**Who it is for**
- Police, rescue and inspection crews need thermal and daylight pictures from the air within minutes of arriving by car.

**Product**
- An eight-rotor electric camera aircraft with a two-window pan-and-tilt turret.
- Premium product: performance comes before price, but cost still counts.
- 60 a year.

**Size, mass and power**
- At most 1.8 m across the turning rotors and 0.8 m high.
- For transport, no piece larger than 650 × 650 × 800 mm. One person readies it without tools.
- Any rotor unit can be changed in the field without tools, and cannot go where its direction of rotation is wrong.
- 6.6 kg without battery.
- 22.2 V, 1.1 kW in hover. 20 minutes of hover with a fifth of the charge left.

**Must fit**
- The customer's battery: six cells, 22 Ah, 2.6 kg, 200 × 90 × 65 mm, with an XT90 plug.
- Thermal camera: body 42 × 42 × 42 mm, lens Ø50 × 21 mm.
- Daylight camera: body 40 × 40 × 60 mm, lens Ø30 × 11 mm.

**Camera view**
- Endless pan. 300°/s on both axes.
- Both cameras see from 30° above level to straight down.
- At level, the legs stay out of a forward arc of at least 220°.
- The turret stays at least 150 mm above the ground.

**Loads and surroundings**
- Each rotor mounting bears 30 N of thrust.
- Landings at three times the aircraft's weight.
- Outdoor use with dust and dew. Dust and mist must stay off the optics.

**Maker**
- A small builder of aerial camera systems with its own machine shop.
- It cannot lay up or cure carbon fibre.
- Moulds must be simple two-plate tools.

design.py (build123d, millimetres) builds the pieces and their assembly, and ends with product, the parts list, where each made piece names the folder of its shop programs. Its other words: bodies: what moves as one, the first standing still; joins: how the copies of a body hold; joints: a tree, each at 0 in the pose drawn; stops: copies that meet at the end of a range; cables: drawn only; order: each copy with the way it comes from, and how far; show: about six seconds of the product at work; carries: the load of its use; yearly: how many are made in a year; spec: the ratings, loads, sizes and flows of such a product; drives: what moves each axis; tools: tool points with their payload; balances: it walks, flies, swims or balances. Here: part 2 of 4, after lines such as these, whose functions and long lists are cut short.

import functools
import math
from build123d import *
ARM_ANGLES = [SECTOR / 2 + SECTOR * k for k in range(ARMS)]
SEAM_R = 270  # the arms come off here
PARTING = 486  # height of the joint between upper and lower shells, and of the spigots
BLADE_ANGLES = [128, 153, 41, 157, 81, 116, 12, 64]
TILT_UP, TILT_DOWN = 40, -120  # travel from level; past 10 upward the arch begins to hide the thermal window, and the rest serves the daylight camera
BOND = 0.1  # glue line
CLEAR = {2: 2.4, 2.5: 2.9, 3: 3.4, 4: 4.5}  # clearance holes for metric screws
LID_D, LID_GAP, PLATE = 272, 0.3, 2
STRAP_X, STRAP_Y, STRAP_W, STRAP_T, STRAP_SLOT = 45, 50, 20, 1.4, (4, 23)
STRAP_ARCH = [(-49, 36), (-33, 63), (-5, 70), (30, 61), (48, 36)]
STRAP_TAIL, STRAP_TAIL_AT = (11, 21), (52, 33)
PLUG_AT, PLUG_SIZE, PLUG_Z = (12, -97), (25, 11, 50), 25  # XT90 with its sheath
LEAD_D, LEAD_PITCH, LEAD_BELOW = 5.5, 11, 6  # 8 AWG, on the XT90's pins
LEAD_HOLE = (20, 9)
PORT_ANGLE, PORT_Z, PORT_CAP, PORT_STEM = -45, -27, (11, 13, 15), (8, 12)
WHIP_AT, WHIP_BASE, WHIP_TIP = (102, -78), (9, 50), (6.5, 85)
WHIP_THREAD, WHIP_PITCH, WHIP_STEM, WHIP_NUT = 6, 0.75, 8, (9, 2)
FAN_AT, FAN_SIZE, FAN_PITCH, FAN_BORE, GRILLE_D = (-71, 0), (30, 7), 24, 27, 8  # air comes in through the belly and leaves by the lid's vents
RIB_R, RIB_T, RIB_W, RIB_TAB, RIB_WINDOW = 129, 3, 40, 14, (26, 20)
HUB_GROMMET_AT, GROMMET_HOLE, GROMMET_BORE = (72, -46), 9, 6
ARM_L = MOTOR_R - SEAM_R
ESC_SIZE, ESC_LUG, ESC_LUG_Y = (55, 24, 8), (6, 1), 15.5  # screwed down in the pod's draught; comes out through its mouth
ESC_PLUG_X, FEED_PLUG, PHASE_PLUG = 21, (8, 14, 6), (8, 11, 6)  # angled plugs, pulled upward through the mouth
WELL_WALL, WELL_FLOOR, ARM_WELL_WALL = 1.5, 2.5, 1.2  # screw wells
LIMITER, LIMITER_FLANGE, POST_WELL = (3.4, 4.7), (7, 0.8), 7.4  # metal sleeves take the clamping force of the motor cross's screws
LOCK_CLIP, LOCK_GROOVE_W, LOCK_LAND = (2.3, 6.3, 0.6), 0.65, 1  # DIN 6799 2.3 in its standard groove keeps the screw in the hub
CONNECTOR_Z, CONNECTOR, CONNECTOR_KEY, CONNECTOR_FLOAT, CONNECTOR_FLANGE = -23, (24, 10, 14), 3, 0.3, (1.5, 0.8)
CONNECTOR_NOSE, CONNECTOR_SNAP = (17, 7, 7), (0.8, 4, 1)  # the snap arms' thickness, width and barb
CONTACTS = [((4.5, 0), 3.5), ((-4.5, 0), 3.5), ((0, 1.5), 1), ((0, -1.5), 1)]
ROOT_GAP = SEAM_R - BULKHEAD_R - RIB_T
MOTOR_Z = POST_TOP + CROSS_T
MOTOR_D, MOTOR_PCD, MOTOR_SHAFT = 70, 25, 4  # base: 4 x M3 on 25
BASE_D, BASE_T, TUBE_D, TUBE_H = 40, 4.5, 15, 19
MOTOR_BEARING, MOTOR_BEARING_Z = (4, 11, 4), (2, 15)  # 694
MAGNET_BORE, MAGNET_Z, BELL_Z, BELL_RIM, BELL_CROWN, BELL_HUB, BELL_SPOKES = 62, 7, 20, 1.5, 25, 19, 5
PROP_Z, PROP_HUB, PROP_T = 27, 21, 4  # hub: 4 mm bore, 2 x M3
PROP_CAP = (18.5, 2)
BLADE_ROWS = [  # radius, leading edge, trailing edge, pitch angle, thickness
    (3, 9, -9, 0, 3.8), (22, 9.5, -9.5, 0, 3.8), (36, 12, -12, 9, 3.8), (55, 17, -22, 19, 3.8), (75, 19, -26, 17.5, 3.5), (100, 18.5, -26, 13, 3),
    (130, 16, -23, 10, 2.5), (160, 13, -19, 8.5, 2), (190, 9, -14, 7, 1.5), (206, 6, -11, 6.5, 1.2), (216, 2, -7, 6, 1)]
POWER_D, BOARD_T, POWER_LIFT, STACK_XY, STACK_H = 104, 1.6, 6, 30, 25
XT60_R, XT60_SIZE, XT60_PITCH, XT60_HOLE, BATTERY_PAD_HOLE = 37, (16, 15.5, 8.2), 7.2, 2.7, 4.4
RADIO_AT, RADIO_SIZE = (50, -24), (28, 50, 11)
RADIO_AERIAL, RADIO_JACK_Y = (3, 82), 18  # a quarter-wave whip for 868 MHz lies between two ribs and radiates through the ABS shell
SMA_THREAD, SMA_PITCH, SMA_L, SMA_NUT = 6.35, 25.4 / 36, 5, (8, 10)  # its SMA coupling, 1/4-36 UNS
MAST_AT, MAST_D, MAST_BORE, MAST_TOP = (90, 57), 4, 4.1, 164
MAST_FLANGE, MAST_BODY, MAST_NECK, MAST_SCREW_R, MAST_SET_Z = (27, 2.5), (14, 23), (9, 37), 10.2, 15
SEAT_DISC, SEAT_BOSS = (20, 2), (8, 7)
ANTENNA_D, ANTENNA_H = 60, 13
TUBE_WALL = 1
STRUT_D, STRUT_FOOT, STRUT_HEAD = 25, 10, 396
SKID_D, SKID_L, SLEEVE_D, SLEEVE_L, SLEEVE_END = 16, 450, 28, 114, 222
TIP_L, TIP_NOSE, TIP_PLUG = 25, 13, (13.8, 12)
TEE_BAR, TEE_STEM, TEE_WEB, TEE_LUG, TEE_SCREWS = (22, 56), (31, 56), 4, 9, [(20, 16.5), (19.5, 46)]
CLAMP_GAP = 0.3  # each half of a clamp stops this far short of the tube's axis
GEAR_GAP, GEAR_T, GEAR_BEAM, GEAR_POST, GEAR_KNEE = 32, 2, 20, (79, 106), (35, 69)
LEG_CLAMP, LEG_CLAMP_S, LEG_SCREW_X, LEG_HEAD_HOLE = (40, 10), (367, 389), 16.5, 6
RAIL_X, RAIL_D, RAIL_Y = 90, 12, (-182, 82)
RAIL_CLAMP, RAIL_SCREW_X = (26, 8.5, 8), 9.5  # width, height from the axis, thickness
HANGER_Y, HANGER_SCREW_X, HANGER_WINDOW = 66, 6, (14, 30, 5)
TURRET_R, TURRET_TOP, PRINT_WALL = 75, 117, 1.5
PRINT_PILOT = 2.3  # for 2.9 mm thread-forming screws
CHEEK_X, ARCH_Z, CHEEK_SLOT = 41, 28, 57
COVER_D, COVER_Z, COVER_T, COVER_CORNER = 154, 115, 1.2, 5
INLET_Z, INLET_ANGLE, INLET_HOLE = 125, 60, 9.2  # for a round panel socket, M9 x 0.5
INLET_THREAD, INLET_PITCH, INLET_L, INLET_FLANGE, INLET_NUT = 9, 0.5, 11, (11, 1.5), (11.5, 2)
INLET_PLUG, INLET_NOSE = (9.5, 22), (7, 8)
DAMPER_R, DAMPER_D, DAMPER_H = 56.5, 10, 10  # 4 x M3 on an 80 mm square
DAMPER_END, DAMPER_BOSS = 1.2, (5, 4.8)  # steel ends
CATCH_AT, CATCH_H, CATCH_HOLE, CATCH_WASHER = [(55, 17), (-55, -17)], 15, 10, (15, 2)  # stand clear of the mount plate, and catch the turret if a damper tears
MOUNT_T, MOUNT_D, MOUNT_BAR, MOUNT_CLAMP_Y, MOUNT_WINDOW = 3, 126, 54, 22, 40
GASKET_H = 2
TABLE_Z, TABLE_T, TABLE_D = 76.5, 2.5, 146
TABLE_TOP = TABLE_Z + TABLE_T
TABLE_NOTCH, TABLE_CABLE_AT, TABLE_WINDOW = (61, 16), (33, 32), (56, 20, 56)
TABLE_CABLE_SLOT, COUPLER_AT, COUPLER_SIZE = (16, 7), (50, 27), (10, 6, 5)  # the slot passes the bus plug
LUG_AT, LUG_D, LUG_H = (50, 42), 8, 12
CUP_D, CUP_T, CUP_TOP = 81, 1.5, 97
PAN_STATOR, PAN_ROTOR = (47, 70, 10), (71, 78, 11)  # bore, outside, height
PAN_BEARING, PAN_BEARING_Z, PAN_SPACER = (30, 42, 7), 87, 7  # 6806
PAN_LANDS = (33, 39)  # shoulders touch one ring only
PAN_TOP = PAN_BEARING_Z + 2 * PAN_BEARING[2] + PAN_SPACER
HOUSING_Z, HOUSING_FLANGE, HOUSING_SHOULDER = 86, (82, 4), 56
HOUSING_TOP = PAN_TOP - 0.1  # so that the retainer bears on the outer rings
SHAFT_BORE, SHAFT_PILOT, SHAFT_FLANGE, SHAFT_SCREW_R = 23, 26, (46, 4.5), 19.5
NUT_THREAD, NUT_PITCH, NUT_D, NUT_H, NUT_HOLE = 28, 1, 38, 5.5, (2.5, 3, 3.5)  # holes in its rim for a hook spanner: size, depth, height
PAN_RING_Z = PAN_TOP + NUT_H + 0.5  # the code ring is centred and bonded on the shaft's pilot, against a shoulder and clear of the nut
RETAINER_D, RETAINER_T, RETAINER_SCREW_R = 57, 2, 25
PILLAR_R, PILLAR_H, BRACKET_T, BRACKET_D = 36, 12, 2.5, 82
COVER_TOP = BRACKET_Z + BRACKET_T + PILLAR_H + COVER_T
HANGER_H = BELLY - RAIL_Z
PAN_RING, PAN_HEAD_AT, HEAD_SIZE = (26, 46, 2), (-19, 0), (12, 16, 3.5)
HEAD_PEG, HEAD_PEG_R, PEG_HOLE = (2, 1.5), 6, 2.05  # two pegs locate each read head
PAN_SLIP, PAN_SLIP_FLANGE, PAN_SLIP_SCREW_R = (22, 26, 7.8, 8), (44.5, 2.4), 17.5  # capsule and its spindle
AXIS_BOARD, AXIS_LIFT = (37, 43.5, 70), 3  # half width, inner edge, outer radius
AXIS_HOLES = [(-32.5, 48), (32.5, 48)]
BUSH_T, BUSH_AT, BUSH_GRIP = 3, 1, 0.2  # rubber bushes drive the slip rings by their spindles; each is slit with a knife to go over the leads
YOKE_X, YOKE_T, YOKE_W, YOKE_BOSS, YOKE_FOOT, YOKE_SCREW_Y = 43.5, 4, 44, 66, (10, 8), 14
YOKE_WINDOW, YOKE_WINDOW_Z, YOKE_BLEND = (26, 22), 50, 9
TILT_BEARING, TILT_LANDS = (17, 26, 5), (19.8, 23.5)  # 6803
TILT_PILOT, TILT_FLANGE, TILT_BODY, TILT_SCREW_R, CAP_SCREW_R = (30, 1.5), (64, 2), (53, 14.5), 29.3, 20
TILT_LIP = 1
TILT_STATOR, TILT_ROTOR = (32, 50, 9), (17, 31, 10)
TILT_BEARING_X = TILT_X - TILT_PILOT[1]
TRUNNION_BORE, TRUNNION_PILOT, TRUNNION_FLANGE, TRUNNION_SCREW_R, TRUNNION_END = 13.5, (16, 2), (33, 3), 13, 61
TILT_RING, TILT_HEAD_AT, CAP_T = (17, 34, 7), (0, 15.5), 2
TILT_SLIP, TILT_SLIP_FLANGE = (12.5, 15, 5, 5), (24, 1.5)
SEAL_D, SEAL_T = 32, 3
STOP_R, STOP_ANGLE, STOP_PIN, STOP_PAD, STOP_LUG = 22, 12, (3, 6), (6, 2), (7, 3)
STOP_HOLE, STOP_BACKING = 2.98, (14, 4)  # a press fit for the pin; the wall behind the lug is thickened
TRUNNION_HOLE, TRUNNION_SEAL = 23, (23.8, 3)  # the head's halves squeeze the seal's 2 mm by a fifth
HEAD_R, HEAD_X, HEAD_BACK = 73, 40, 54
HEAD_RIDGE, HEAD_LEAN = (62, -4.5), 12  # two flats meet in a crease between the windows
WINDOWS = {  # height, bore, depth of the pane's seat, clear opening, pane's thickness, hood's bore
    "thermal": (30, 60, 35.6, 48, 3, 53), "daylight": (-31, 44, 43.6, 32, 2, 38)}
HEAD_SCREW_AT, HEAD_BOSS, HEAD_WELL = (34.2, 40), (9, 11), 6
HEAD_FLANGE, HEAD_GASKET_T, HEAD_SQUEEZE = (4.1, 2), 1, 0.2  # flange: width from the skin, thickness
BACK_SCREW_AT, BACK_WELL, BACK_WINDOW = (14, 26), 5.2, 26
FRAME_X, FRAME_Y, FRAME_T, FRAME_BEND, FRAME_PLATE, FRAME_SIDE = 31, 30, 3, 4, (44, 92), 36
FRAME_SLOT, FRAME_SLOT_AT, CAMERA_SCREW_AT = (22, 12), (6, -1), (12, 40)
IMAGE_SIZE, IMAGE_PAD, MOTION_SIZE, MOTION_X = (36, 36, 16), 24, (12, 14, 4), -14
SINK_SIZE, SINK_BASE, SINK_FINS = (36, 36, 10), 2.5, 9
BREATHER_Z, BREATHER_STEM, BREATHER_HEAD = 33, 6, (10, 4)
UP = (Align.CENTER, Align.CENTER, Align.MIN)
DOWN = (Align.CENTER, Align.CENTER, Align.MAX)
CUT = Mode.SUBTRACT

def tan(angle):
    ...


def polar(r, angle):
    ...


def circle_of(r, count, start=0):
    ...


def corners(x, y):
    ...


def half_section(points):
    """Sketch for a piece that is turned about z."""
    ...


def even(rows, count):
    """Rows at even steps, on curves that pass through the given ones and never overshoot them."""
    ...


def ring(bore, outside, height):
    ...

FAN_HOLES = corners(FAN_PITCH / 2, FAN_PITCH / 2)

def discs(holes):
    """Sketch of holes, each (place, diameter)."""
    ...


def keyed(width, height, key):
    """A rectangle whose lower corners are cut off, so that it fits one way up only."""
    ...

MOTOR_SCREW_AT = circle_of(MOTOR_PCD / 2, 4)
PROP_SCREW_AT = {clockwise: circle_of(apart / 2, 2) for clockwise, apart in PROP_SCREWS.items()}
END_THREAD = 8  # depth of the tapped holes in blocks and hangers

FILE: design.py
def clamp_outline(width, height, tube):
    """Half a tube clamp; the tube's axis is the origin."""
    with BuildSketch() as sketch:
        with Locations((0, (height + CLAMP_GAP) / 2)):
            Rectangle(width, height - CLAMP_GAP)
        Circle(tube / 2, mode=CUT)
    return sketch.sketch


def make_clamp(width, height, thickness, tube, holes):
    with BuildPart() as part:
        extrude(clamp_outline(width, height, tube), amount=thickness / 2, both=True)
        with BuildSketch(Plane.XZ):
            add(discs(holes))
        extrude(amount=-height, mode=CUT)
    return part.part


def make_leg_clamp():  # one hole is clear and one tapped, so that two equal halves make a pair
    return make_clamp(LEG_CLAMP[0], GEAR_GAP / 2, LEG_CLAMP[1], STRUT_D, [((LEG_SCREW_X, 0), CLEAR[3]), ((-LEG_SCREW_X, 0), 3)])


def make_rail_clamp():
    return make_clamp(*RAIL_CLAMP, RAIL_D, [(p, CLEAR[3]) for p in circle_of(RAIL_SCREW_X, 2)])


def make_rail_hanger():
    with BuildPart() as part:
        with BuildSketch():
            add(clamp_outline(RAIL_CLAMP[0], HANGER_H, RAIL_D))
            with Locations((0, HANGER_H / 2)):
                RectangleRounded(*HANGER_WINDOW, mode=CUT)
        extrude(amount=RAIL_CLAMP[2] / 2, both=True)
        for y, x, way in ((CLAMP_GAP, RAIL_SCREW_X, 1), (HANGER_H, HANGER_SCREW_X, -1)):
            with BuildSketch(Plane.XZ.offset(-y)):
                add(discs([(p, 3) for p in circle_of(x, 2)]))
            extrude(amount=-way * END_THREAD, mode=CUT)
    return part.part


def make_strut():
    return ring(STRUT_D - 2 * TUBE_WALL, STRUT_D, STRUT_HEAD - STRUT_FOOT)


def make_skid():
    return ring(SKID_D - 2 * TUBE_WALL, SKID_D, SKID_L)


def make_rail():
    return ring(RAIL_D - 2 * TUBE_WALL, RAIL_D, RAIL_Y[1] - RAIL_Y[0])


def make_skid_sleeve():
    return ring(SKID_D, SLEEVE_D, SLEEVE_L)


def make_skid_tip():
    plug, length = TIP_PLUG
    with BuildPart() as part:
        revolve(half_section([(0, -length), (plug / 2, -length, 0.8), (plug / 2, 0), (SKID_D / 2, 0), (SKID_D / 2, TIP_L / 5),
                              (TIP_NOSE / 2, TIP_L, 2.5), (0, TIP_L)]), Axis.Z)
    return part.part


TEE_INSERT_AT = [(-y, z) for y, z in TEE_SCREWS]


def make_tee_half():  # the skid runs along y, the strut up z; the halves meet, and both tubes are bonded in
    with BuildPart() as part:
        Cylinder(TEE_BAR[0] / 2, TEE_BAR[1], rotation=(90, 0, 0))
        revolve(half_section([(0, 0), (TEE_BAR[0] / 2 - 1, 0), (TEE_STEM[0] / 2, STRUT_FOOT), (TEE_STEM[0] / 2, TEE_STEM[1], 1.5), (0, TEE_STEM[1])]), Axis.Z)
        with BuildSketch(Plane.YZ):
            for y, z in TEE_SCREWS:
                with Locations((0, z)):
                    SlotCenterToCenter(2 * y, TEE_LUG)
            Rectangle(2 * TEE_SCREWS[0][0] + TEE_LUG, TEE_SCREWS[0][1], align=(Align.CENTER, Align.MIN))
        extrude(amount=TEE_WEB)
        split(bisect_by=Plane.YZ)
        Cylinder(SKID_D / 2 + BOND, 2 * TEE_BAR[1], rotation=(90, 0, 0), mode=CUT)
        with Locations((0, 0, STRUT_FOOT)):
            Cylinder(STRUT_D / 2 + BOND, TEE_STEM[1], align=UP, mode=CUT)
        extrude(Plane.YZ * discs([*((p, CLEAR[3]) for p in TEE_SCREWS), *((p, INSERT[0]) for p in TEE_INSERT_AT)]), amount=TEE_STEM[0], mode=CUT)
    return part.part


def make_mast_base():
    (flange, t), (body, shoulder), (neck, top) = MAST_FLANGE, MAST_BODY, MAST_NECK
    with BuildPart() as part:
        revolve(half_section([(MAST_BORE / 2, 0), (flange / 2, 0), (flange / 2, t, 0.4), (body / 2, t), (body / 2, shoulder),
                              (neck / 2, top, 0.5), (MAST_BORE / 2, top)]), Axis.Z)
        extrude(discs([(p, CLEAR[2.5]) for p in circle_of(MAST_SCREW_R, 4, 45)]), amount=t, mode=CUT)
        extrude(Plane.XZ * discs([((0, MAST_SET_Z), 3)]), amount=-body, mode=CUT)
    return part.part


def make_mast_seat():
    (disc, t), (boss, h) = SEAT_DISC, SEAT_BOSS
    with BuildPart() as part:
        revolve(half_section([(MAST_BORE / 2, -h), (boss / 2, -h, 0.5), (boss / 2, 0), (disc / 2, 0, 0.5), (disc / 2, t), (MAST_BORE / 2, t)]), Axis.Z)
    return part.part


# ================================================================ turret: mount and pan drive
DAMPER_AT = circle_of(DAMPER_R, 4)
PILLAR_AT = circle_of(PILLAR_R, 4, 45)
COVER_HOLES = [(x, -y) for x, y in DAMPER_AT + PILLAR_AT + CATCH_AT]  # the cover is drawn upside down
MOUNT_CLAMP_AT = corners(RAIL_X, MOUNT_CLAMP_Y)
MOUNT_SCREW_AT = [(x + s * RAIL_SCREW_X, y) for x, y in MOUNT_CLAMP_AT for s in (1, -1)]
SHAFT_SCREW_AT = circle_of(SHAFT_SCREW_R, 4, 90)
RETAINER_SCREW_AT = circle_of(RETAINER_SCREW_R, 4)
PAN_SLIP_SCREW_AT = circle_of(PAN_SLIP_SCREW_R, 3)
YOKE_SCREW_AT = corners(YOKE_X + YOKE_FOOT[1] / 2, YOKE_SCREW_Y)
TILT_SCREW_AT = circle_of(TILT_SCREW_R, 4, 45)
CAP_SCREW_AT = circle_of(CAP_SCREW_R, 2)
TRUNNION_SCREW_AT = circle_of(TRUNNION_SCREW_R, 4, 45)
PAN_PEG_AT = [(PAN_HEAD_AT[0], PAN_HEAD_AT[1] + s * HEAD_PEG_R) for s in (1, -1)]
TILT_PEG_AT = [(TILT_HEAD_AT[0] + s * HEAD_PEG_R, TILT_HEAD_AT[1]) for s in (1, -1)]
STOP_AT = [polar(STOP_R, STOP_ANGLE), polar(STOP_R, 180 - STOP_ANGLE)]


def make_mount_plate():
    with BuildPart() as part:
        with BuildSketch() as sketch:
            Circle(MOUNT_D / 2)
            Rectangle(2 * RAIL_X + RAIL_CLAMP[0] + 2, MOUNT_BAR)
            fillet([v for v in sketch.vertices() if abs(abs(v.Y) - MOUNT_BAR / 2) < 0.01], MOUNT_T)
            with Locations(*circle_of(MOUNT_WINDOW * 0.85, 4, 45)):
                Circle(MOUNT_WINDOW / 2, mode=CUT)
            with Locations(*circle_of(RAIL_X - 5, 2)):
                Circle(RAIL_CLAMP[0] / 2, mode=CUT)
            add(discs([*((p, CLEAR[3]) for p in DAMPER_AT), *((p, 3) for p in MOUNT_SCREW_AT), *((p, CATCH_HOLE) for p in CATCH_AT)]), mode=CUT)
        extrude(amount=MOUNT_T)
    return part.part


def make_catch_washer():
    return ring(CLEAR[3], *CATCH_WASHER)


def make_pan_cover():  # z = 0 is the inside of its top; z runs down the skirt
    depth, r = COVER_TOP - COVER_T - COVER_Z, COVER_D / 2
    with BuildPart() as part:
        with Locations((0, 0, -COVER_T)):
            Cylinder(r, depth + COVER_T, align=UP)
        fillet(part.edges().sort_by(Axis.Z)[0], COVER_CORNER)
        offset(amount=-COVER_T, openings=part.faces().sort_by(Axis.Z)[-1])
        extrude(discs([(p, CLEAR[3]) for p in COVER_HOLES]), amount=-COVER_T, mode=CUT)
        with BuildSketch(Plane.YZ.rotated((0, 0, -INLET_ANGLE))):
            with Locations((0, COVER_TOP - COVER_T - INLET_Z)):
                Circle(INLET_HOLE / 2)
        extrude(amount=COVER_D, mode=CUT)
    return part.part


def make_pan_housing():  # z = 0 is its lower end
    top, seat = HOUSING_TOP - HOUSING_Z, PAN_BEARING_Z - HOUSING_Z
    flange, t = HOUSING_FLANGE
    with BuildPart() as part:
        revolve(half_section([
            (PAN_LANDS[1] / 2, 0), (PAN_STATOR[0] / 2 - 0.02, 0, 0.5), (PAN_STATOR[0] / 2 - 0.02, CUP_TOP - HOUSING_Z), (HOUSING_SHOULDER / 2, CUP_TOP - HOUSING_Z),
            (HOUSING_SHOULDER / 2, top - t), (flange / 2, top - t, 0.3), (flange / 2, top, 0.3), (PAN_BEARING[1] / 2, top, 0.5), (PAN_BEARING[1] / 2, seat), (PAN_LANDS[1] / 2, seat)]), Axis.Z)
        extrude(Plane.XY.offset(top) * discs([(p, 3) for p in PILLAR_AT]), amount=-t, mode=CUT)
        extrude(Plane.XY.offset(top) * discs([(p, 2.5) for p in RETAINER_SCREW_AT]), amount=CUP_TOP - HOUSING_TOP, mode=CUT)
    return part.part


SHAFT_Z = TABLE_TOP + CUP_T


def make_pan_shaft():  # z = 0 is the flange's seat
    flange, t = SHAFT_FLANGE
    r, bore, pilot = PAN_BEARING[0] / 2, SHAFT_BORE / 2, SHAFT_PILOT / 2 - 0.02
    shoulder, journal, top = PAN_BEARING_Z - SHAFT_Z, PAN_TOP - SHAFT_Z - 2, PAN_RING_Z - SHAFT_Z
    seat, end = PAN_RING[0] / 2 - 0.015, top + PAN_RING[2]
    with BuildPart() as part:
        revolve(half_section([
            (bore, TABLE_Z + 0.5 - SHAFT_Z, 0.4), (pilot, TABLE_Z + 0.5 - SHAFT_Z, 0.4), (pilot, 0), (flange / 2, 0, 0.3), (flange / 2, t, 0.3), (PAN_LANDS[0] / 2, t),
            (PAN_LANDS[0] / 2, shoulder), (r, shoulder), (r, journal, 0.5), (NUT_THREAD / 2, journal), (NUT_THREAD / 2, top, 0.6),
            (seat, top), (seat, end, 0.3), (bore, end, 0.3)]), Axis.Z)
        extrude(discs([(p, 2.5) for p in SHAFT_SCREW_AT]), amount=t, mode=CUT)
    return part.part


def make_pan_cup():  # carries the magnet ring
    top, seat = CUP_TOP - TABLE_TOP, CUP_TOP - PAN_ROTOR[2] - TABLE_TOP
    bore = PAN_ROTOR[1] / 2 + 0.02
    with BuildPart() as part:
        revolve(half_section([(SHAFT_PILOT / 2, 0), (CUP_D / 2, 0, 0.5), (CUP_D / 2, top), (bore, top, 0.5), (bore, seat), (bore - 1, seat),
                              (bore - 1, CUP_T), (SHAFT_PILOT / 2, CUP_T, 0.3)]), Axis.Z)
        extrude(discs([(p, CLEAR[2.5]) for p in SHAFT_SCREW_AT]), amount=CUP_T, mode=CUT)
    return part.part


def make_pan_nut():  # M28 x 1
    d, depth, z = NUT_HOLE
    with BuildPart() as part:
        revolve(half_section([(NUT_THREAD / 2, 0), (PAN_LANDS[0] / 2, 0), (PAN_LANDS[0] / 2, 1), (NUT_D / 2, 1, 0.3), (NUT_D / 2, NUT_H, 0.3), (NUT_THREAD / 2, NUT_H)]), Axis.Z)
        for side in (1, -1):
            extrude(Plane.XZ.offset(side * NUT_D / 2) * discs([((0, z), d)]), amount=-side * depth, mode=CUT)
    return part.part


def make_inner_spacer():
    return ring(PAN_BEARING[0] + BOND, PAN_LANDS[0], PAN_SPACER)


def make_outer_spacer():
    return ring(PAN_LANDS[1], PAN_BEARING[1] - BOND, PAN_SPACER)


def make_pan_retainer():
    with BuildPart() as part:
        add(ring(PAN_LANDS[1], RETAINER_D, RETAINER_T))
        extrude(discs([(p, CLEAR[2.5]) for p in RETAINER_SCREW_AT]), amount=RETAINER_T, mode=CUT)
    return part.part


def make_pan_bracket():  # carries slip ring, encoder head and the pan axis board
    reach = AXIS_HOLES[1][1] + 5
    with BuildPart() as part:
        with BuildSketch() as sketch:
            with Locations((0, reach / 2)):
                Rectangle(2 * AXIS_BOARD[0] + 1, reach)
            Circle(BRACKET_D / 2)
            fillet([v for v in sketch.vertices() if v.Y > 1], MOUNT_T)
            with Locations((0, BRACKET_D / 2 - 4)):
                SlotOverall(BRACKET_D / 2, reach / 3, mode=CUT)
            add(discs([((0, 0), SHAFT_BORE + 1), *((p, CLEAR[3]) for p in PILLAR_AT), *((p, 2.5) for p in AXIS_HOLES + PAN_SLIP_SCREW_AT),
                       *((p, PEG_HOLE) for p in PAN_PEG_AT)]), mode=CUT)
        extrude(amount=BRACKET_T)
    return part.part


def make_pan_table():
    with BuildPart() as part:
        with BuildSketch():
            Circle(TABLE_D / 2)
            with Locations(*circle_of(TABLE_NOTCH[0] + TABLE_NOTCH[1], 2)):
                RectangleRounded(2 * TABLE_NOTCH[1], TABLE_NOTCH[1], MOUNT_T, mode=CUT)
            with Locations(*circle_of(TABLE_WINDOW[2], 2, 90)):
                SlotOverall(*TABLE_WINDOW[:2], mode=CUT)
            with Locations(TABLE_CABLE_AT):
                SlotOverall(*TABLE_CABLE_SLOT, rotation=-45, mode=CUT)
            add(discs([((0, 0), SHAFT_PILOT + 0.2), *((p, CLEAR[2.5]) for p in SHAFT_SCREW_AT),
                       *((p, CLEAR[3]) for p in YOKE_SCREW_AT + corners(*LUG_AT)), *((p, 2.5) for p in AXIS_HOLES)]), mode=CUT)
        extrude(amount=TABLE_T)
    return part.part


def make_axis_board():  # drawn round the pan axis
    half, inner, r = AXIS_BOARD
    with BuildPart() as part:
        with BuildSketch():
            Circle(r)
            with Locations((0, inner)):
                Rectangle(2 * half, r, align=(Align.CENTER, Align.MIN), mode=Mode.INTERSECT)
            add(discs([(p, 2.7) for p in AXIS_HOLES]), mode=CUT)
        extrude(amount=BOARD_T)
    return part.part


def make_pan_bush():
    return ring(PAN_SLIP[2] - BUSH_GRIP, SHAFT_BORE + 2 * BUSH_GRIP, BUSH_T)


def make_pan_gasket():  # a dust shield that runs just clear of the cover
    return ring(2 * (TURRET_R - PRINT_WALL), COVER_D - 2 * (COVER_T + BOND), GASKET_H)


def drum(wall):
    with BuildPart() as part:
        with BuildSketch(Plane.XZ):
            with BuildLine():
                CenterArc((0, 0), TURRET_R - wall, 270, 90)
                Polyline((TURRET_R - wall, 0), (TURRET_R - wall, TURRET_TOP), (0, TURRET_TOP), (0, wall - TURRET_R))
            make_face()
        revolve(axis=Axis.Z)
    return part.part


def make_turret_shell():
    with BuildPart() as inside:
        for side in (1, -1):
            with BuildSketch(Plane.YZ.offset(side * CHEEK_X)):  # inner wall of a cheek, open at the top for the yoke arm
                with Locations((0, TABLE_Z)):
                    Rectangle(4 * TURRET_R, 4 * TURRET_R, align=(Align.CENTER, Align.MAX))
                with Locations((0, TURRET_R)):
                    SlotCenterToCenter(2 * TURRET_R, CHEEK_SLOT, rotation=90, mode=CUT)
            extrude(amount=side * PRINT_WALL)
        with BuildSketch(Plane.XY.offset(TABLE_Z)):  # lugs for the table's screws
            for x, y in corners(*LUG_AT):
                SlotCenterPoint((x + math.copysign(LUG_D / 2, x), y), (x, y), LUG_D)
            add(discs([(p, PRINT_PILOT) for p in corners(*LUG_AT)]), mode=CUT)
        extrude(amount=-LUG_H)
        add(drum(PRINT_WALL / 2), mode=Mode.INTERSECT)
    with BuildPart() as part:
        add(drum(0))
        add(drum(PRINT_WALL), mode=CUT)
        add(inside.part)
        with BuildSketch(Plane.XZ):  # the arch in which the head swings
            with Locations((0, ARCH_Z - TURRET_R)):
                SlotCenterToCenter(2 * TURRET_R, 2 * CHEEK_X, rotation=90)
        extrude(amount=2 * TURRET_R, both=True, mode=CUT)
    return part.part


# ================================================================ turret: tilt drive and head
def yoke_outline():
    with BuildSketch() as sketch:
        Circle(YOKE_BOSS / 2)
        Rectangle(YOKE_W, TABLE_Z, align=(Align.CENTER, Align.MIN))
        fillet([v for v in sketch.vertices() if 1 < v.Y < YOKE_BOSS / 2], YOKE_BLEND)
        with Locations((0, YOKE_WINDOW_Z)):
            RectangleRounded(*YOKE_WINDOW, YOKE_BLEND, mode=CUT)
    return sketch.sketch


def make_yoke_arm():  # z = 0 faces the head
    with BuildPart() as part:
        extrude(yoke_outline(), amount=YOKE_T)
        with Locations((0, TABLE_Z - YOKE_FOOT[0] / 2)):
            Box(YOKE_W, *YOKE_FOOT, align=UP)
        extrude(discs([((0, 0), TILT_LANDS[1]), *((p, 2.5) for p in TILT_SCREW_AT), *((p, STOP_HOLE) for p in STOP_AT)]), amount=YOKE_T, mode=CUT)
        with Locations((0, 0, YOKE_T)):
            Cylinder(TILT_PILOT[0] / 2, TILT_PILOT[1], align=DOWN, mode=CUT)
        with BuildSketch(Plane.XZ.offset(-TABLE_Z)):
            add(discs([((s * YOKE_SCREW_Y, YOKE_FOOT[1] / 2), 3) for s in (1, -1)]))
        extrude(amount=YOKE_FOOT[0] - 3.5, mode=CUT)
    return part.part


def make_tilt_housing():  # z = 0 is the flange's seat
    (pilot, depth), (flange, t), (body, length) = TILT_PILOT, TILT_FLANGE, TILT_BODY
    seat, room = TILT_BEARING[2] - depth, TILT_STATOR[1] / 2 + 0.02
    with BuildPart() as part:
        revolve(half_section([
            (TILT_BEARING[1] / 2, -depth, 0.4), (pilot / 2 - 0.02, -depth, 0.4), (pilot / 2 - 0.02, 0), (flange / 2, 0, 0.3), (flange / 2, t, 0.3), (body / 2, t), (body / 2, length, 0.3),
            (room, length, 0.4), (room, seat + TILT_LIP), (TILT_LANDS[1] / 2, seat + TILT_LIP), (TILT_LANDS[1] / 2, seat), (TILT_BEARING[1] / 2, seat)]), Axis.Z)
        extrude(discs([(p, CLEAR[2.5]) for p in TILT_SCREW_AT]), amount=t, mode=CUT)
        extrude(discs([(p, 2.5) for p in CAP_SCREW_AT]), amount=seat + TILT_LIP, mode=CUT)
    return part.part


def make_trunnion():  # z = 0 is the flange's seat
    (pilot, depth), (flange, t), bore = TRUNNION_PILOT, TRUNNION_FLANGE, TRUNNION_BORE / 2
    shoulder, end, r = TILT_BEARING_X - FRAME_X, TRUNNION_END - FRAME_X, TILT_BEARING[0] / 2
    with BuildPart() as part:
        revolve(half_section([
            (bore, -depth, 0.3), (pilot / 2 - 0.03, -depth, 0.3), (pilot / 2 - 0.03, 0), (flange / 2, 0, 0.3), (flange / 2, t, 0.3), (TILT_LANDS[0] / 2, t), (TILT_LANDS[0] / 2, shoulder),
            (r, shoulder), (r, shoulder + TILT_BEARING[2]), (r - 0.02, shoulder + TILT_BEARING[2] + 0.5), (r - 0.02, end, 0.5), (bore, end, 0.3)]), Axis.Z)
        extrude(discs([(p, CLEAR[2.5]) for p in TRUNNION_SCREW_AT]), amount=t, mode=CUT)
    return part.part


def make_tilt_cap():  # carries the slip ring and the encoder head
    with BuildPart() as part:
        add(ring(TILT_SLIP[0] + 0.3, TILT_BODY[0], CAP_T))
        extrude(discs([(TILT_HEAD_AT, 4), *((p, CLEAR[2.5]) for p in CAP_SCREW_AT), *((p, PEG_HOLE) for p in TILT_PEG_AT)]), amount=CAP_T, mode=CUT)
    return part.part


def make_tilt_bush():
    return ring(TILT_SLIP[2] - BUSH_GRIP, TRUNNION_BORE - BOND, BUSH_T)


def make_tilt_seal():  # a dust shield that runs just clear of the trunnion
    return ring(TILT_LANDS[0] + 2 * BOND, SEAL_D, SEAL_T)


def make_trunnion_seal():
    return ring(TILT_LANDS[0], *TRUNNION_SEAL)


def make_trunnion_plug():  # shuts the bore that no cable uses
    with BuildPart() as part:
        Cylinder((TRUNNION_BORE - BOND) / 2, BUSH_T, align=UP)
    return part.part


def make_stop_pad():
    return ring(STOP_PIN[0], *STOP_PAD)


def make_camera_frame():
    with BuildPart() as part:
        with BuildSketch() as plan:
            with Locations((0, FRAME_Y + FRAME_T)):
                Rectangle(2 * FRAME_X, 2 * FRAME_Y, align=(Align.CENTER, Align.MAX))
            fillet(plan.vertices().group_by(Axis.Y)[-1], FRAME_BEND + FRAME_T)
            RectangleRounded(2 * (FRAME_X - FRAME_T), 2 * FRAME_Y, FRAME_BEND, mode=CUT)
            with Locations((0, 0)):
                Rectangle(2 * (FRAME_X - FRAME_T), 4 * FRAME_Y, align=(Align.CENTER, Align.MAX), mode=CUT)
        extrude(amount=FRAME_SIDE / 2, both=True)
        with BuildSketch(Plane.YZ):
            with Locations((FRAME_Y, 0)):
                SlotCenterToCenter(2 * FRAME_Y, FRAME_SIDE)
                Rectangle(FRAME_Y, FRAME_SIDE)
        extrude(amount=FRAME_X, both=True, mode=Mode.INTERSECT)
        with BuildSketch(Plane.XZ.offset(-FRAME_Y)):
            RectangleRounded(*FRAME_PLATE, FRAME_T)
        extrude(amount=-FRAME_T)
        with BuildSketch(Plane.XZ.offset(-FRAME_Y)):
            with Locations(FRAME_SLOT_AT):
                SlotOverall(*FRAME_SLOT)
            add(discs([*((p, CLEAR[3]) for p in corners(*CAMERA_SCREW_AT)), *((p, 2.5) for p in corners(*BACK_SCREW_AT))]))
        extrude(amount=-FRAME_T, mode=CUT)
        extrude(Plane.YZ * discs([((0, 0), TRUNNION_PILOT[0]), *((p, 2.5) for p in TRUNNION_SCREW_AT)]), amount=FRAME_X, both=True, mode=CUT)
    return part.part


@functools.cache
def head_body(wall=0):
    """A ball with flat sides, a flat back and a flat round each window."""
    ridge, z = wall / math.cos(math.radians(HEAD_LEAN)) - HEAD_RIDGE[0], HEAD_RIDGE[1]
    reach = 2 * HEAD_R
    with BuildPart() as part:
        Sphere(HEAD_R - wall, rotation=(0, 90, 0))
        with BuildSketch(Plane.YZ):
            with BuildLine():
                Polyline((ridge, z), (ridge + reach * tan(HEAD_LEAN), z - reach), (HEAD_BACK - wall, z - reach), (HEAD_BACK - wall, z + reach),
                         (ridge + reach * tan(HEAD_LEAN), z + reach), close=True)
            make_face()
        extrude(amount=HEAD_X - wall, both=True, mode=Mode.INTERSECT)
    return part.part


def inside_seam(inset):
    """The head's section at its seam, this far in from the skin and round the screw bosses."""
    with BuildSketch() as sketch:
        Circle(HEAD_R - inset)
        Rectangle(2 * (HEAD_X - inset), 2 * HEAD_R, mode=Mode.INTERSECT)
        with Locations(*corners(HEAD_X, HEAD_SCREW_AT[1])):
            SlotCenterToCenter(2 * (HEAD_X - HEAD_SCREW_AT[0]), HEAD_BOSS[0] + 2 * (inset - PRINT_WALL), mode=CUT)
    return sketch.sketch

def seam_flange():
    with BuildSketch() as sketch:
        Circle(HEAD_R)
        add(inside_seam(HEAD_FLANGE[0]), mode=CUT)
    return sketch.sketch


FRONT = Plane.XZ  # its normal points the way the head looks


def make_head_front():
    lug = polar(STOP_R, 270 + (TILT_UP + TILT_DOWN) / 2)  # meets the padded pins
    with BuildPart() as inside:
        extrude(Plane.YZ.offset(-HEAD_X) * discs([(lug, STOP_BACKING[0])]), amount=STOP_BACKING[1])
        extrude(FRONT * discs([(p, HEAD_BOSS[0]) for p in corners(*HEAD_SCREW_AT)]), amount=HEAD_BOSS[1])
        extrude(FRONT * seam_flange(), amount=HEAD_FLANGE[1])
        for z, bore, seat, *_ in WINDOWS.values():
            extrude(FRONT.offset(seat - PRINT_WALL) * discs([((0, z), bore + 2 * PRINT_WALL)]), amount=HEAD_R)
        add(head_body(PRINT_WALL / 2), mode=Mode.INTERSECT)
    with BuildPart() as part:
        add(head_body())
        add(head_body(PRINT_WALL), mode=CUT)
        split(bisect_by=FRONT)
        add(inside.part)
        for z, bore, seat, clear, *_ in WINDOWS.values():
            extrude(FRONT.offset(seat) * discs([((0, z), bore)]), amount=HEAD_R, mode=CUT)
            extrude(FRONT.offset(seat) * discs([((0, z), clear)]), amount=-2 * PRINT_WALL, mode=CUT)
        extrude(FRONT * discs([(p, PRINT_PILOT) for p in corners(*HEAD_SCREW_AT)]), amount=HEAD_BOSS[1] - 2, mode=CUT)
        Cylinder(TRUNNION_HOLE / 2, 3 * HEAD_X, rotation=(0, 90, 0), mode=CUT)
        extrude(Plane.YZ.offset(-HEAD_X) * discs([(lug, STOP_LUG[0])]), amount=-STOP_LUG[1])
    return part.part


def make_head_rear():
    plate = FRAME_Y + FRAME_T
    with BuildPart() as inside:
        extrude(FRONT * discs([(p, HEAD_BOSS[0]) for p in corners(*HEAD_SCREW_AT)]), amount=-HEAD_R)
        extrude(FRONT.offset(HEAD_SQUEEZE - HEAD_GASKET_T) * seam_flange(), amount=-HEAD_FLANGE[1])
        extrude(FRONT.offset(-plate) * discs([(p, BACK_WELL + 2 * WELL_WALL) for p in corners(*BACK_SCREW_AT)]), amount=-HEAD_R)
        add(head_body(PRINT_WALL / 2), mode=Mode.INTERSECT)
    with BuildPart() as part:
        add(head_body())
        add(head_body(PRINT_WALL), mode=CUT)
        split(bisect_by=FRONT, keep=Keep.BOTTOM)
        add(inside.part)
        for places, y, clear, well in ((corners(*HEAD_SCREW_AT), 0, CLEAR[3], HEAD_WELL), (corners(*BACK_SCREW_AT), plate, CLEAR[2.5], BACK_WELL)):
            extrude(FRONT.offset(-y) * discs([(p, clear) for p in places]), amount=-WELL_FLOOR, mode=CUT)
            extrude(FRONT.offset(-y - WELL_FLOOR) * discs([(p, well) for p in places]), amount=-HEAD_R, mode=CUT)
        with BuildSketch(FRONT.offset(-HEAD_BACK)):
            RectangleRounded(BACK_WINDOW, BACK_WINDOW, 1)
            add(discs([(p, BREATHER_STEM + 2 * BOND) for p in circle_of(BREATHER_Z, 2, 90)]))
        extrude(amount=PRINT_WALL, mode=CUT)
        Cylinder(TRUNNION_HOLE / 2, 3 * HEAD_X, rotation=(0, 90, 0), mode=CUT)
    return part.part


def make_head_gasket():  # runs from one trunnion's seal to the other's, inboard of the screws
    with BuildPart() as part:
        with BuildSketch():
            add(inside_seam(PRINT_WALL + 2 * BOND))
            add(inside_seam(HEAD_FLANGE[0] - 2 * BOND), mode=CUT)
            with Locations((0, TRUNNION_SEAL[0] / 2)):
                Rectangle(2 * HEAD_X, HEAD_R, align=(Align.CENTER, Align.MIN), mode=Mode.INTERSECT)
        extrude(amount=HEAD_GASKET_T)
    return part.part


def make_hood(window):  # retains its pane; z = 0 lies on the pane
    z, bore, seat, _, pane, clear = WINDOWS[window]
    with BuildPart() as part:
        add(ring(clear, bore - 4 * BOND, HEAD_R))
        add((FRONT.location * Pos(0, z, seat + BOND + pane)).inverse() * head_body(), mode=Mode.INTERSECT)
    return part.part


def make_thermal_hood():
    return make_hood("thermal")


def make_daylight_hood():
    return make_hood("daylight")


# ================================================================ bought parts
CAP_HEADS = {2.5: (4.5, 2), 3: (5.5, 2.5), 4: (7, 3)}  # ISO 4762: head, key
BUTTON_HEADS = {2.5: (4.7, 1.4, 1.5), 3: (5.7, 1.65, 2), 4: (7.6, 2.2, 2.5)}  # ISO 7380: head, height, key
NUTS = {2.5: (5, 2, 4.7, 2.75), 3: (5.5, 2.4, 5.2, 4)}  # nylon-insert nuts: across flats, hexagon's height, collar, whole height
INSERT, BROACH_SHANK, BROACH_BODY = (4, 4), (4.35, 1.5), (5.6, 1.5)  # diameter, length
BROACH_HOLE = 4.2
STUD_L = 6
WASHER = (4.3, 9, 0.8)  # ISO 7089 M4


def hexagon(across_flats):
    with BuildSketch() as sketch:
        RegularPolygon(across_flats / 2, 6, major_radius=False)
    return sketch.sketch


@functools.cache
def make_cap_screw(d, length):
    head, key = CAP_HEADS[d]
    with BuildPart() as part:
        revolve(half_section([(0, -length), (d / 2, -length, 0.12 * d), (d / 2, 0), (head / 2, 0), (head / 2, d, 0.1 * d), (0, d)]), Axis.Z)
        extrude(Plane.XY.offset(d) * hexagon(key), amount=-0.55 * d, mode=CUT)
    return part.part


@functools.cache
def make_button_screw(d, length):
    head, h, key = BUTTON_HEADS[d]
    with BuildPart() as part:
        revolve(half_section([(0, -length), (d / 2, -length, 0.12 * d), (d / 2, 0), (head / 2, 0), (head / 2, 0.15 * h), (0.45 * head, 0.4 * h), (0.6 * key, h), (0, h)]), Axis.Z)
        extrude(Plane.XY.offset(h) * hexagon(key), amount=-0.6 * h, mode=CUT)
    return part.part


@functools.cache
def make_tapping_screw():  # 2.9 x 9.5
    with BuildPart() as part:
        revolve(half_section([(0, -9.5), (0.3, -9.5), (1.45, -7.2), (1.45, 0), (2.75, 0), (2.75, 1.4), (1.8, 2.4), (0, 2.4)]), Axis.Z)
        with BuildSketch(Plane.XY.offset(2.4)):
            Rectangle(3, 0.7)
            Rectangle(0.7, 3)
        extrude(amount=-1.3, mode=CUT)
    return part.part


def make_set_screw():  # M3 x 4
    with BuildPart() as part:
        revolve(half_section([(0, -4), (1.5, -4, 0.36), (1.5, 0), (0, 0)]), Axis.Z)
        extrude(hexagon(1.5), amount=-1.5, mode=CUT)
    return part.part


@functools.cache
def make_nut(d):
    flats, h, collar, top = NUTS[d]
    with BuildPart() as part:
        extrude(hexagon(flats), amount=h)
        Cylinder(collar / 2, top, align=UP)
        Cylinder(d / 2, top, align=UP, mode=CUT)
    return part.part


def make_plain_nut():  # ISO 4032 M3
    flats, h, *_ = NUTS[3]
    with BuildPart() as part:
        extrude(hexagon(flats), amount=h)
        Cylinder(1.5, h, align=UP, mode=CUT)
    return part.part


def make_lock_clip():  # opens toward -x
    groove, outside, t = LOCK_CLIP
    with BuildPart() as part:
        add(ring(groove, outside, t))
        Box(outside, groove - 0.36, t, align=(Align.MAX, Align.CENTER, Align.MIN), mode=CUT)
    return part.part


def make_limiter():  # z = 0 is the flange's seat; its knurled shank is drawn plain, at the mean diameter
    (bore, d), (flange, t) = LIMITER, LIMITER_FLANGE
    with BuildPart() as part:
        revolve(half_section([(bore / 2, -t), (flange / 2, -t), (flange / 2, 0), (d / 2, 0), (d / 2, WELL_FLOOR, 0.2), (bore / 2, WELL_FLOOR)]), Axis.Z)
    return part.part


def make_broaching_nut():  # its knurled shank is drawn plain, at the mean diameter
    (shank, depth), (body, h) = BROACH_SHANK, BROACH_BODY
    with BuildPart() as part:
        revolve(half_section([(1.5, -depth), (shank / 2, -depth), (shank / 2, 0), (body / 2, 0), (body / 2, h), (1.5, h)]), Axis.Z)
    return part.part


def make_insert():
    with BuildPart() as part:
        revolve(half_section([(1.5, -INSERT[1]), (INSERT[0] / 2, -INSERT[1]), (INSERT[0] / 2, 0), (1.5, 0)]), Axis.Z)
    return part.part


def make_dowel(d, length):
    with BuildPart() as part:
        revolve(half_section([(0, 0), (d / 2, 0, 0.3), (d / 2, length, 0.3), (0, length)]), Axis.Z)
    return part.part


def make_pillar(height, stud):
    """Hexagon spacer, M3: tapped at the top, with a stud or a second tapped hole below."""
    with BuildPart() as part:
        extrude(hexagon(NUTS[3][0]), amount=height)
        with Locations((0, 0, height)):
            Cylinder(1.5, 7, align=DOWN, mode=CUT)
        if stud:
            Cylinder(1.5, stud, align=DOWN)
        else:
            Cylinder(1.5, 7, align=UP, mode=CUT)
    return part.part


def make_race(size, outer):
    """Inner or outer ring of a ball bearing (bore, outside, width)."""
    bore, outside, width = size
    land = 0.32 * (outside - bore) / 2
    a, b = (bore / 2 + land + 0.1, outside / 2) if outer else (bore / 2, bore / 2 + land)
    edge = [[0.3], []] if not outer else [[], [0.3]]
    with BuildPart() as part:
        revolve(half_section([(a, 0, *edge[0]), (b, 0, *edge[1]), (b, width, *edge[1]), (a, width, *edge[0])]), Axis.Z)
        if outer:  # the shields stand back from the faces
            with Locations((0, 0, 0), (0, 0, width)):
                Cylinder(outside / 2 - land, 0.6, mode=CUT)
    return part.part


def make_motor_base():
    bore = MOTOR_BEARING[1] / 2
    low, high = MOTOR_BEARING_Z[0] + MOTOR_BEARING[2], MOTOR_BEARING_Z[1]
    with BuildPart() as part:
        revolve(half_section([(bore, 0), (BASE_D / 2, 0), (BASE_D / 2, BASE_T, 1), (TUBE_D / 2, BASE_T), (TUBE_D / 2, TUBE_H), (bore, TUBE_H),
                              (bore, high), (bore - 1, high), (bore - 1, low), (bore, low)]), Axis.Z)
        extrude(discs([(p, 3) for p in MOTOR_SCREW_AT]), amount=BASE_T, mode=CUT)
    return part.part


def make_stator(bore, outside, height, teeth, back, outward=True):
    """Laminated ring with wound teeth that point outward or inward."""
    slot = (outside - bore) / 2 - back
    with BuildPart() as part:
        add(ring(bore, outside, height))
        with BuildSketch():
            with PolarLocations(outside / 2 if outward else bore / 2, teeth, 180 / teeth):
                Rectangle(2 * slot, 1.2)
        extrude(amount=height, mode=CUT)
    return part.part


def make_motor_bell(clockwise):
    r, rim = MOTOR_D / 2, BELL_Z + BELL_RIM
    with BuildPart() as part:
        revolve(half_section([(0, BELL_Z - 1), (3, BELL_Z - 1), (3, BELL_Z + 1), (BELL_HUB / 2, BELL_Z + 1), (BELL_HUB / 2 + 2, BELL_CROWN - 2), (MAGNET_BORE / 2, BELL_Z),
                              (r, BELL_Z), (r, rim, 0.5), (BELL_HUB / 2 + 2, BELL_CROWN), (BELL_HUB / 2, BELL_CROWN), (BELL_HUB / 2, PROP_Z), (0, PROP_Z)]), Axis.Z)
        with BuildSketch() as window:
            Polygon((14, 0), (28, -10), (30.5, 0), (28, 10), align=None)
            fillet(window.vertices(), 1.8)
        with BuildSketch():
            with PolarLocations(0, BELL_SPOKES):
                add(window.sketch)
            with PolarLocations(22, BELL_SPOKES, 180 / BELL_SPOKES):
                SlotOverall(17, 3.4)
        extrude(amount=PROP_Z, mode=CUT)
        extrude(Plane.XY.offset(PROP_Z) * discs([(p, 3) for p in PROP_SCREW_AT[clockwise]]), amount=BELL_Z - PROP_Z, mode=CUT)
        with Locations((0, 0, 0.5)):
            Cylinder(MOTOR_SHAFT / 2, PROP_Z + PROP_T + PROP_CAP[1] - 0.5, align=UP)
        with Locations((0, 0, MOTOR_BEARING_Z[0])):  # the clip under the lower bearing
            Cylinder(3, 0.6, align=DOWN)
    return part.part


@functools.cache
def make_propeller(clockwise):
    sections = []
    for r, lead, trail, angle, t in even(BLADE_ROWS, 24):
        shaped = min(max(r - BLADE_ROWS[1][0], 0) / 40, 1)  # the neck is a flat oval, the blade a cambered section
        turns = [math.pi * k / 7 for k in range(14)]
        points = [Vector(r, (lead + trail + (lead - trail) * math.cos(a)) / 2,
                         t / 2 * math.sin(a) * (1 + 0.4 * shaped * math.cos(a)) + 0.03 * shaped * (lead - trail) * math.sin(a) ** 2).rotate(Axis.X, angle) for a in turns]
        sections.append(Face(Wire(Edge.make_spline([p + Vector(0, 0, PROP_T / 2) for p in points], periodic=True, parameters=list(range(15))))))
    with BuildPart() as blade:
        loft(sections)
        if clockwise:
            mirror(about=Plane.XZ, mode=Mode.REPLACE)
    with BuildPart() as part:
        Cylinder(PROP_HUB / 2, PROP_T, align=UP)
        with PolarLocations(0, 2):
            add(blade.part)
        extrude(discs([((0, 0), MOTOR_SHAFT + 0.05), *((p, 3.1) for p in PROP_SCREW_AT[clockwise])]), amount=PROP_T, mode=CUT)
    return part.part


def make_case(size, radius=3, vents=0):
    """A boxed unit, with cooling grooves if it has any."""
    with BuildPart() as part:
        with BuildSketch():
            RectangleRounded(size[0], size[1], radius)
        extrude(amount=size[2])
        chamfer(part.edges().group_by(Axis.Z)[-1], min(radius / 2, 1))
        if vents:
            with BuildSketch(Plane.XY.offset(size[2])):
                with GridLocations(1, size[1] / (vents + 3), 1, vents):
                    SlotOverall(0.6 * size[0], 2)
            extrude(amount=-1, mode=CUT)
    return part.part


def connector_body():
    """Keyed housing with a flange on z = 0; a snap arm on each side catches behind the plate."""
    (width, height, length), (lip, t), (arm, arm_w, barb) = CONNECTOR, CONNECTOR_FLANGE, CONNECTOR_SNAP
    side, catch, root = width / 2, -RIB_T - BOND / 2, 1.5 - length
    with BuildPart() as part:
        extrude(keyed(width, height, CONNECTOR_KEY), amount=-length)
        extrude(keyed(width + 2 * lip, height + 2 * lip, CONNECTOR_KEY + lip), amount=t)
        with Locations(*[(s * side, CONNECTOR_KEY / 2, root) for s in (1, -1)]):
            Box(2 * (arm + barb + 0.2), arm_w + 1, catch + 0.5 - root, align=UP, mode=CUT)
        with BuildSketch(Plane.XZ.offset(-CONNECTOR_KEY / 2)):
            for s in (1, -1):
                with BuildLine():
                    Polyline(*[(s * x, z) for x, z in ((side - arm, root), (side, root), (side, catch - 4), (side + barb, catch - 0.5), (side + barb, catch), (side - arm, catch))], close=True)
                make_face()
        extrude(amount=arm_w / 2, both=True)
    return part.part


def make_arm_plug():  # its pins stand back in a shroud with a lead-in
    (width, height, length), t = CONNECTOR_NOSE, CONNECTOR_FLANGE[1]
    floor = ROOT_GAP - t - length - 0.5
    shroud = keyed(width + 0.2, height + 0.2, CONNECTOR_KEY / 2)
    with BuildPart() as part:
        add(connector_body())
        extrude(Plane.XY.offset(t) * shroud, amount=floor - t, mode=CUT)
        extrude(Plane.XY * shroud, amount=t, taper=-40, mode=CUT)
        extrude(Plane.XY.offset(floor) * discs(CONTACTS), amount=length - 2)
    return part.part


def make_arm_receptacle():  # the live side: its contacts are sockets in a keyed nose
    (width, height, length), t = CONNECTOR_NOSE, CONNECTOR_FLANGE[1]
    with BuildPart() as part:
        add(connector_body())
        extrude(Plane.XY.offset(t) * keyed(width, height, CONNECTOR_KEY / 2), amount=length)
        chamfer(part.edges().group_by(Axis.Z)[-1], 0.6)
        extrude(Plane.XY.offset(t) * discs([(p, d + BOND) for p, d in CONTACTS]), amount=length, mode=CUT)
    return part.part


def make_speed_controller():
    d, t = ESC_LUG
    with BuildPart() as part:
        add(make_case(ESC_SIZE, 2))
        with BuildSketch(Plane.XY.offset(ESC_SIZE[2] - t)):
            SlotCenterToCenter(2 * ESC_LUG_Y, d, rotation=90)
            add(discs([(p, 3.1) for p in circle_of(ESC_LUG_Y, 2, 90)]), mode=CUT)
        extrude(amount=t)
        for x, size in ((-ESC_PLUG_X, FEED_PLUG), (ESC_PLUG_X, PHASE_PLUG)):
            with Locations((x, 0, ESC_SIZE[2])):
                Box(size[0] - 3, size[1] - 2, size[2] - 1, align=DOWN, mode=CUT)
    return part.part


def make_angled_plug(size):  # its nose is a push fit
    with BuildPart() as part:
        add(make_case(size, 1))
        Box(size[0] - 2.96, size[1] - 1.96, size[2] - 1.5, align=DOWN)
    return part.part


def make_encoder_head():
    with BuildPart() as part:
        add(make_case(HEAD_SIZE, 1))
        extrude(discs([(p, HEAD_PEG[0]) for p in circle_of(HEAD_PEG_R, 2, 90)]), amount=-HEAD_PEG[1])
    return part.part


def make_fan():  # frame, hub and blades are drawn as one
    side, h = FAN_SIZE
    with BuildPart() as part:
        with BuildSketch():
            RectangleRounded(side, side, 3)
            add(discs([((0, 0), FAN_BORE + 1), *((p, 3.2) for p in FAN_HOLES)]), mode=CUT)
            Circle(FAN_BORE / 4)
            with PolarLocations(FAN_BORE * 0.38, 7):
                Rectangle(FAN_BORE / 3, 0.8)
        extrude(amount=h)
    return part.part


def make_service_port():  # under its cap; z = 0 is the cap's seat
    with BuildPart() as part:
        add(make_case(PORT_CAP, 2))
        Cylinder(PORT_STEM[0] / 2, PORT_STEM[1], align=DOWN)
    return part.part


def make_video_aerial():  # z = 0 is its seat on the belly
    (base, knuckle), (tip, length), r = WHIP_BASE, WHIP_TIP, WHIP_THREAD / 2
    with BuildPart() as part:
        revolve(half_section([(0, -length), (tip / 2, -length, 1.2), (tip / 2, -knuckle - 3), (base / 2, -knuckle), (base / 2, 0), (r, 0), (r, WHIP_STEM, 0.4), (0, WHIP_STEM)]), Axis.Z)
    return part.part


RADIO_JACK = Pos(RADIO_SIZE[0] / 2, RADIO_JACK_Y, RADIO_SIZE[2] / 2) * Plane.YZ.location


def make_data_radio():
    with BuildPart() as part:
        add(make_case(RADIO_SIZE))
        with Locations(RADIO_JACK):
            Cylinder(SMA_THREAD / 2, SMA_L, align=UP)
    return part.part


def make_radio_aerial():  # z = 0 is its seat on the radio
    (nut, nut_l), (d, length) = SMA_NUT, RADIO_AERIAL
    with BuildPart() as part:
        revolve(half_section([(0, 0), (nut / 2, 0), (nut / 2, nut_l), (d / 2, nut_l + d), (d / 2, length, 0.5), (0, length)]), Axis.Z)
        Cylinder(SMA_THREAD / 2, SMA_L + 1, align=UP, mode=CUT)
    return part.part


def make_xt60(plug):  # along x from its pins; the plug's nose enters the socket
    length, width, height = XT60_SIZE
    walls = 1.96 if plug else 2  # the nose is a push fit
    with BuildPart() as part:
        with Locations((length * (1.5 if plug else 0.5) - 2.5, 0, 0)):
            Box(length, width, height, align=UP)
        with Locations((length - 2.5, 0, height / 2)):
            Box(length / 2, width - walls, height - walls, align=(Align.MAX, Align.CENTER, Align.CENTER), mode=Mode.ADD if plug else CUT)
    return part.part


def make_turret_socket():  # z = 0 is the flange's seat
    (flange, t), (nose, depth) = INLET_FLANGE, INLET_NOSE
    with BuildPart() as part:
        revolve(half_section([(0, -INLET_L), (INLET_THREAD / 2, -INLET_L, 0.4), (INLET_THREAD / 2, 0), (flange / 2, 0), (flange / 2, t, 0.4),
                              (nose / 2, t), (nose / 2, t - depth), (0, t - depth)]), Axis.Z)
    return part.part


def make_turret_plug():  # z = 0 lies on the socket's flange
    (body, length), (nose, depth) = INLET_PLUG, INLET_NOSE
    with BuildPart() as part:
        revolve(half_section([(0, 0.5 - depth), (nose / 2 + 0.01, 0.5 - depth, 0.4), (nose / 2 + 0.01, 0), (body / 2, 0, 0.4), (body / 2, 0.7 * length),
                              (nose / 2, length), (0, length)]), Axis.Z)
    return part.part


def make_battery_plug():
    width, depth, height = PLUG_SIZE
    with BuildPart() as part:
        with BuildSketch():
            RectangleRounded(width - 4, depth - 1, 2)
        extrude(amount=height / 2)
        with BuildSketch(Plane.XY.offset(height / 2)):
            RectangleRounded(width, depth + 1, 2)
        extrude(amount=height / 2)
        with BuildSketch(Plane.XY.offset(height)):
            RectangleRounded(width - 4, depth - 3, 1.5)
            add(discs([(p, 4.5) for p in circle_of(LEAD_PITCH / 2, 2)]), mode=CUT)
        extrude(amount=-height / 5, mode=CUT)
        extrude(discs([(p, LEAD_D) for p in circle_of(LEAD_PITCH / 2, 2)]), amount=LEAD_BELOW, mode=CUT)
    return part.part


def make_battery_lead():
    with BuildPart() as part:
        Cylinder(LEAD_D / 2, PLUG_Z + 2 * LEAD_BELOW, align=UP)
    return part.part


def make_lead_grommet():
    with BuildPart() as part:
        with BuildSketch(Plane.XY.offset(-1.5)):
            SlotOverall(LEAD_HOLE[0] + 3, LEAD_HOLE[1] + 3)
        extrude(amount=PLATE + 3)
        with BuildSketch():
            SlotOverall(2 * LEAD_HOLE[0], 2 * LEAD_HOLE[1])
            SlotOverall(*LEAD_HOLE, mode=CUT)
        extrude(amount=PLATE, mode=CUT)
        extrude(discs([(p, LEAD_D - BUSH_GRIP) for p in circle_of(LEAD_PITCH / 2, 2)]), amount=2 * PLATE, both=True, mode=CUT)
    return part.part


def make_grommet(panel, bore=GROMMET_BORE, hole=GROMMET_HOLE):
    a, b, c = bore / 2, hole / 2, hole / 2 + 1
    with BuildPart() as part:
        revolve(half_section([(a, -1.5), (c, -1.5, 0.5), (c, 0), (b, 0), (b, panel), (c, panel), (c, panel + 1.5, 0.5), (a, panel + 1.5)]), Axis.Z)
    return part.part


def make_strap():  # z = 0 is the top of the lid; the loop closes under it
    def loop(grow):
        x, low = STRAP_X + grow, -PLATE - STRAP_T / 2 - grow
        with BuildSketch() as sketch:
            with BuildLine():
                Polyline((x, 2), (x, low), (-x, low), (-x, 2))
                arch = [Vector(*p) + (Vector(*p) - Vector(0, 20)).normalized() * grow for p in STRAP_ARCH]
                Spline((-x, 2), *arch, (x, 2), tangents=[(0, 1), (0, -1)])
            make_face()
        return sketch.sketch
    with BuildPart() as part:
        with BuildSketch(Plane.XZ):
            add(loop(STRAP_T / 2))
            with Locations(STRAP_TAIL_AT):  # the free end, doubled back
                Ellipse(*STRAP_TAIL)
                Ellipse(STRAP_TAIL[0] - STRAP_T, STRAP_TAIL[1] - STRAP_T, mode=CUT)
            add(loop(-STRAP_T / 2), mode=CUT)
        extrude(amount=STRAP_W / 2, both=True)
    return part.part


def make_antenna():
    r = ANTENNA_D / 2
    with BuildPart() as part:
        with BuildSketch(Plane.XZ):
            with BuildLine():
                Polyline((0.5 * r, ANTENNA_H), (0, ANTENNA_H), (0, 0), (0.7 * r, 0))
                Spline((0.7 * r, 0), (r, 0.4 * ANTENNA_H), (0.5 * r, ANTENNA_H), tangents=[(1, 0), (-1, 0)])
            make_face()
        revolve(axis=Axis.Z)
    return part.part


def make_button(head, stem, length):
    """A lamp, vent or indicator with a round head on z = 0 and its stem below."""
    d, h = head
    with BuildPart() as part:
        revolve(half_section([(0, -length), (stem / 2, -length, 0.4), (stem / 2, 0), (d / 2, 0), (d / 2, h, 0.6), (0.3 * d, h), (0.3 * d, h - 0.8), (0, h - 0.8)]), Axis.Z)
    return part.part


def make_damper():  # the silicone between the two steel ends
    r, (boss, depth) = DAMPER_D / 2, DAMPER_BOSS
    with BuildPart() as part:
        revolve(half_section([(0, DAMPER_END), (r, DAMPER_END), (r - 1, DAMPER_H / 2), (r, DAMPER_H - DAMPER_END), (boss / 2, DAMPER_H - DAMPER_END),
                              (boss / 2, DAMPER_H - depth), (0, DAMPER_H - depth)]), Axis.Z)
    return part.part


def make_damper_stud():
    with BuildPart() as part:
        Cylinder(DAMPER_D / 2, DAMPER_END, align=UP)
        Cylinder(1.5, STUD_L, align=DOWN)
    return part.part


def make_damper_cap():  # z = 0 is its top
    boss, depth = DAMPER_BOSS
    with BuildPart() as part:
        Cylinder(DAMPER_D / 2, DAMPER_END, align=DOWN)
        Cylinder(boss / 2, depth, align=DOWN)
        Cylinder(1.5, 4, align=DOWN, mode=CUT)
    return part.part


def make_slip_ring(size, flange, holes=()):  # z = 0 is the flange's seat
    with BuildPart() as part:
        revolve(half_section([(0, flange[1]), (flange[0] / 2, flange[1]), (flange[0] / 2, 0), (size[0] / 2, 0), (size[0] / 2, -size[1], 0.5),
                              (size[2] / 2 + 0.05, -size[1]), (size[2] / 2 + 0.05, -size[1] / 2), (0, -size[1] / 2)]), Axis.Z)
        if holes:
            extrude(discs([(p, CLEAR[2.5]) for p in holes]), amount=flange[1], mode=CUT)
    return part.part


def make_slip_spindle(size):
    with BuildPart() as part:
        with Locations((0, 0, -size[1] / 2)):
            Cylinder(size[2] / 2, size[1] / 2 + size[3], align=DOWN)
    return part.part


def make_tilt_hub(size):
    """Magnet rotor or encoder ring on a hub that bears on the bearing's inner ring."""
    bore, outside, length = size
    with BuildPart() as part:
        revolve(half_section([(bore / 2, 0), (TILT_LANDS[0] / 2, 0), (TILT_LANDS[0] / 2, 1.5), (outside / 2, 1.5), (outside / 2, length), (bore / 2, length)]), Axis.Z)
    return part.part


def make_camera(body, lens, screw_y):  # z = 0 is its back
    with BuildPart() as part:
        with BuildSketch():
            RectangleRounded(body[0], body[0], 3)
        extrude(amount=body[1])
        with Locations((0, 0, body[1])):
            Cylinder(lens[0] / 2, lens[1], align=UP)
        with Locations((0, 0, body[1] + lens[1])):
            Cylinder(lens[0] / 2 - 2, 2, align=DOWN, mode=CUT)
        extrude(discs([((s * CAMERA_SCREW_AT[0], screw_y), 3) for s in (1, -1)]), amount=6, mode=CUT)
    return part.part


def make_image_board():
    with BuildPart() as part:
        add(make_case(IMAGE_SIZE))
        Box(IMAGE_PAD, IMAGE_PAD, HEAD_BACK - FRAME_Y - FRAME_T, align=UP)
    return part.part


def make_heat_sink(size=SINK_SIZE, fins=SINK_FINS):
    with BuildPart() as part:
        Box(size[0], size[1], SINK_BASE, align=UP)
        with GridLocations((size[0] - 1.2) / (fins - 1), 1, fins, 1):
            Box(1.2, size[1], size[2], align=UP)
    return part.part


# ================================================================ places
FLIP = Rot(180, 0, 0)
ALONG_X = Plane.YZ.location  # z becomes x, and y becomes z
FORWARD = Plane.XZ.location  # z becomes -y, and y becomes z
ROOTS = [Rot(0, 0, a) * Pos(SEAM_R, 0, PARTING) for a in ARM_ANGLES]
MOTORS = [root * Pos(ARM_L, 0, MOTOR_Z) for root in ROOTS]
ROTORS = [motor * Rot(0, 0, blade - a) for motor, blade, a in zip(MOTORS, BLADE_ANGLES, ARM_ANGLES)]
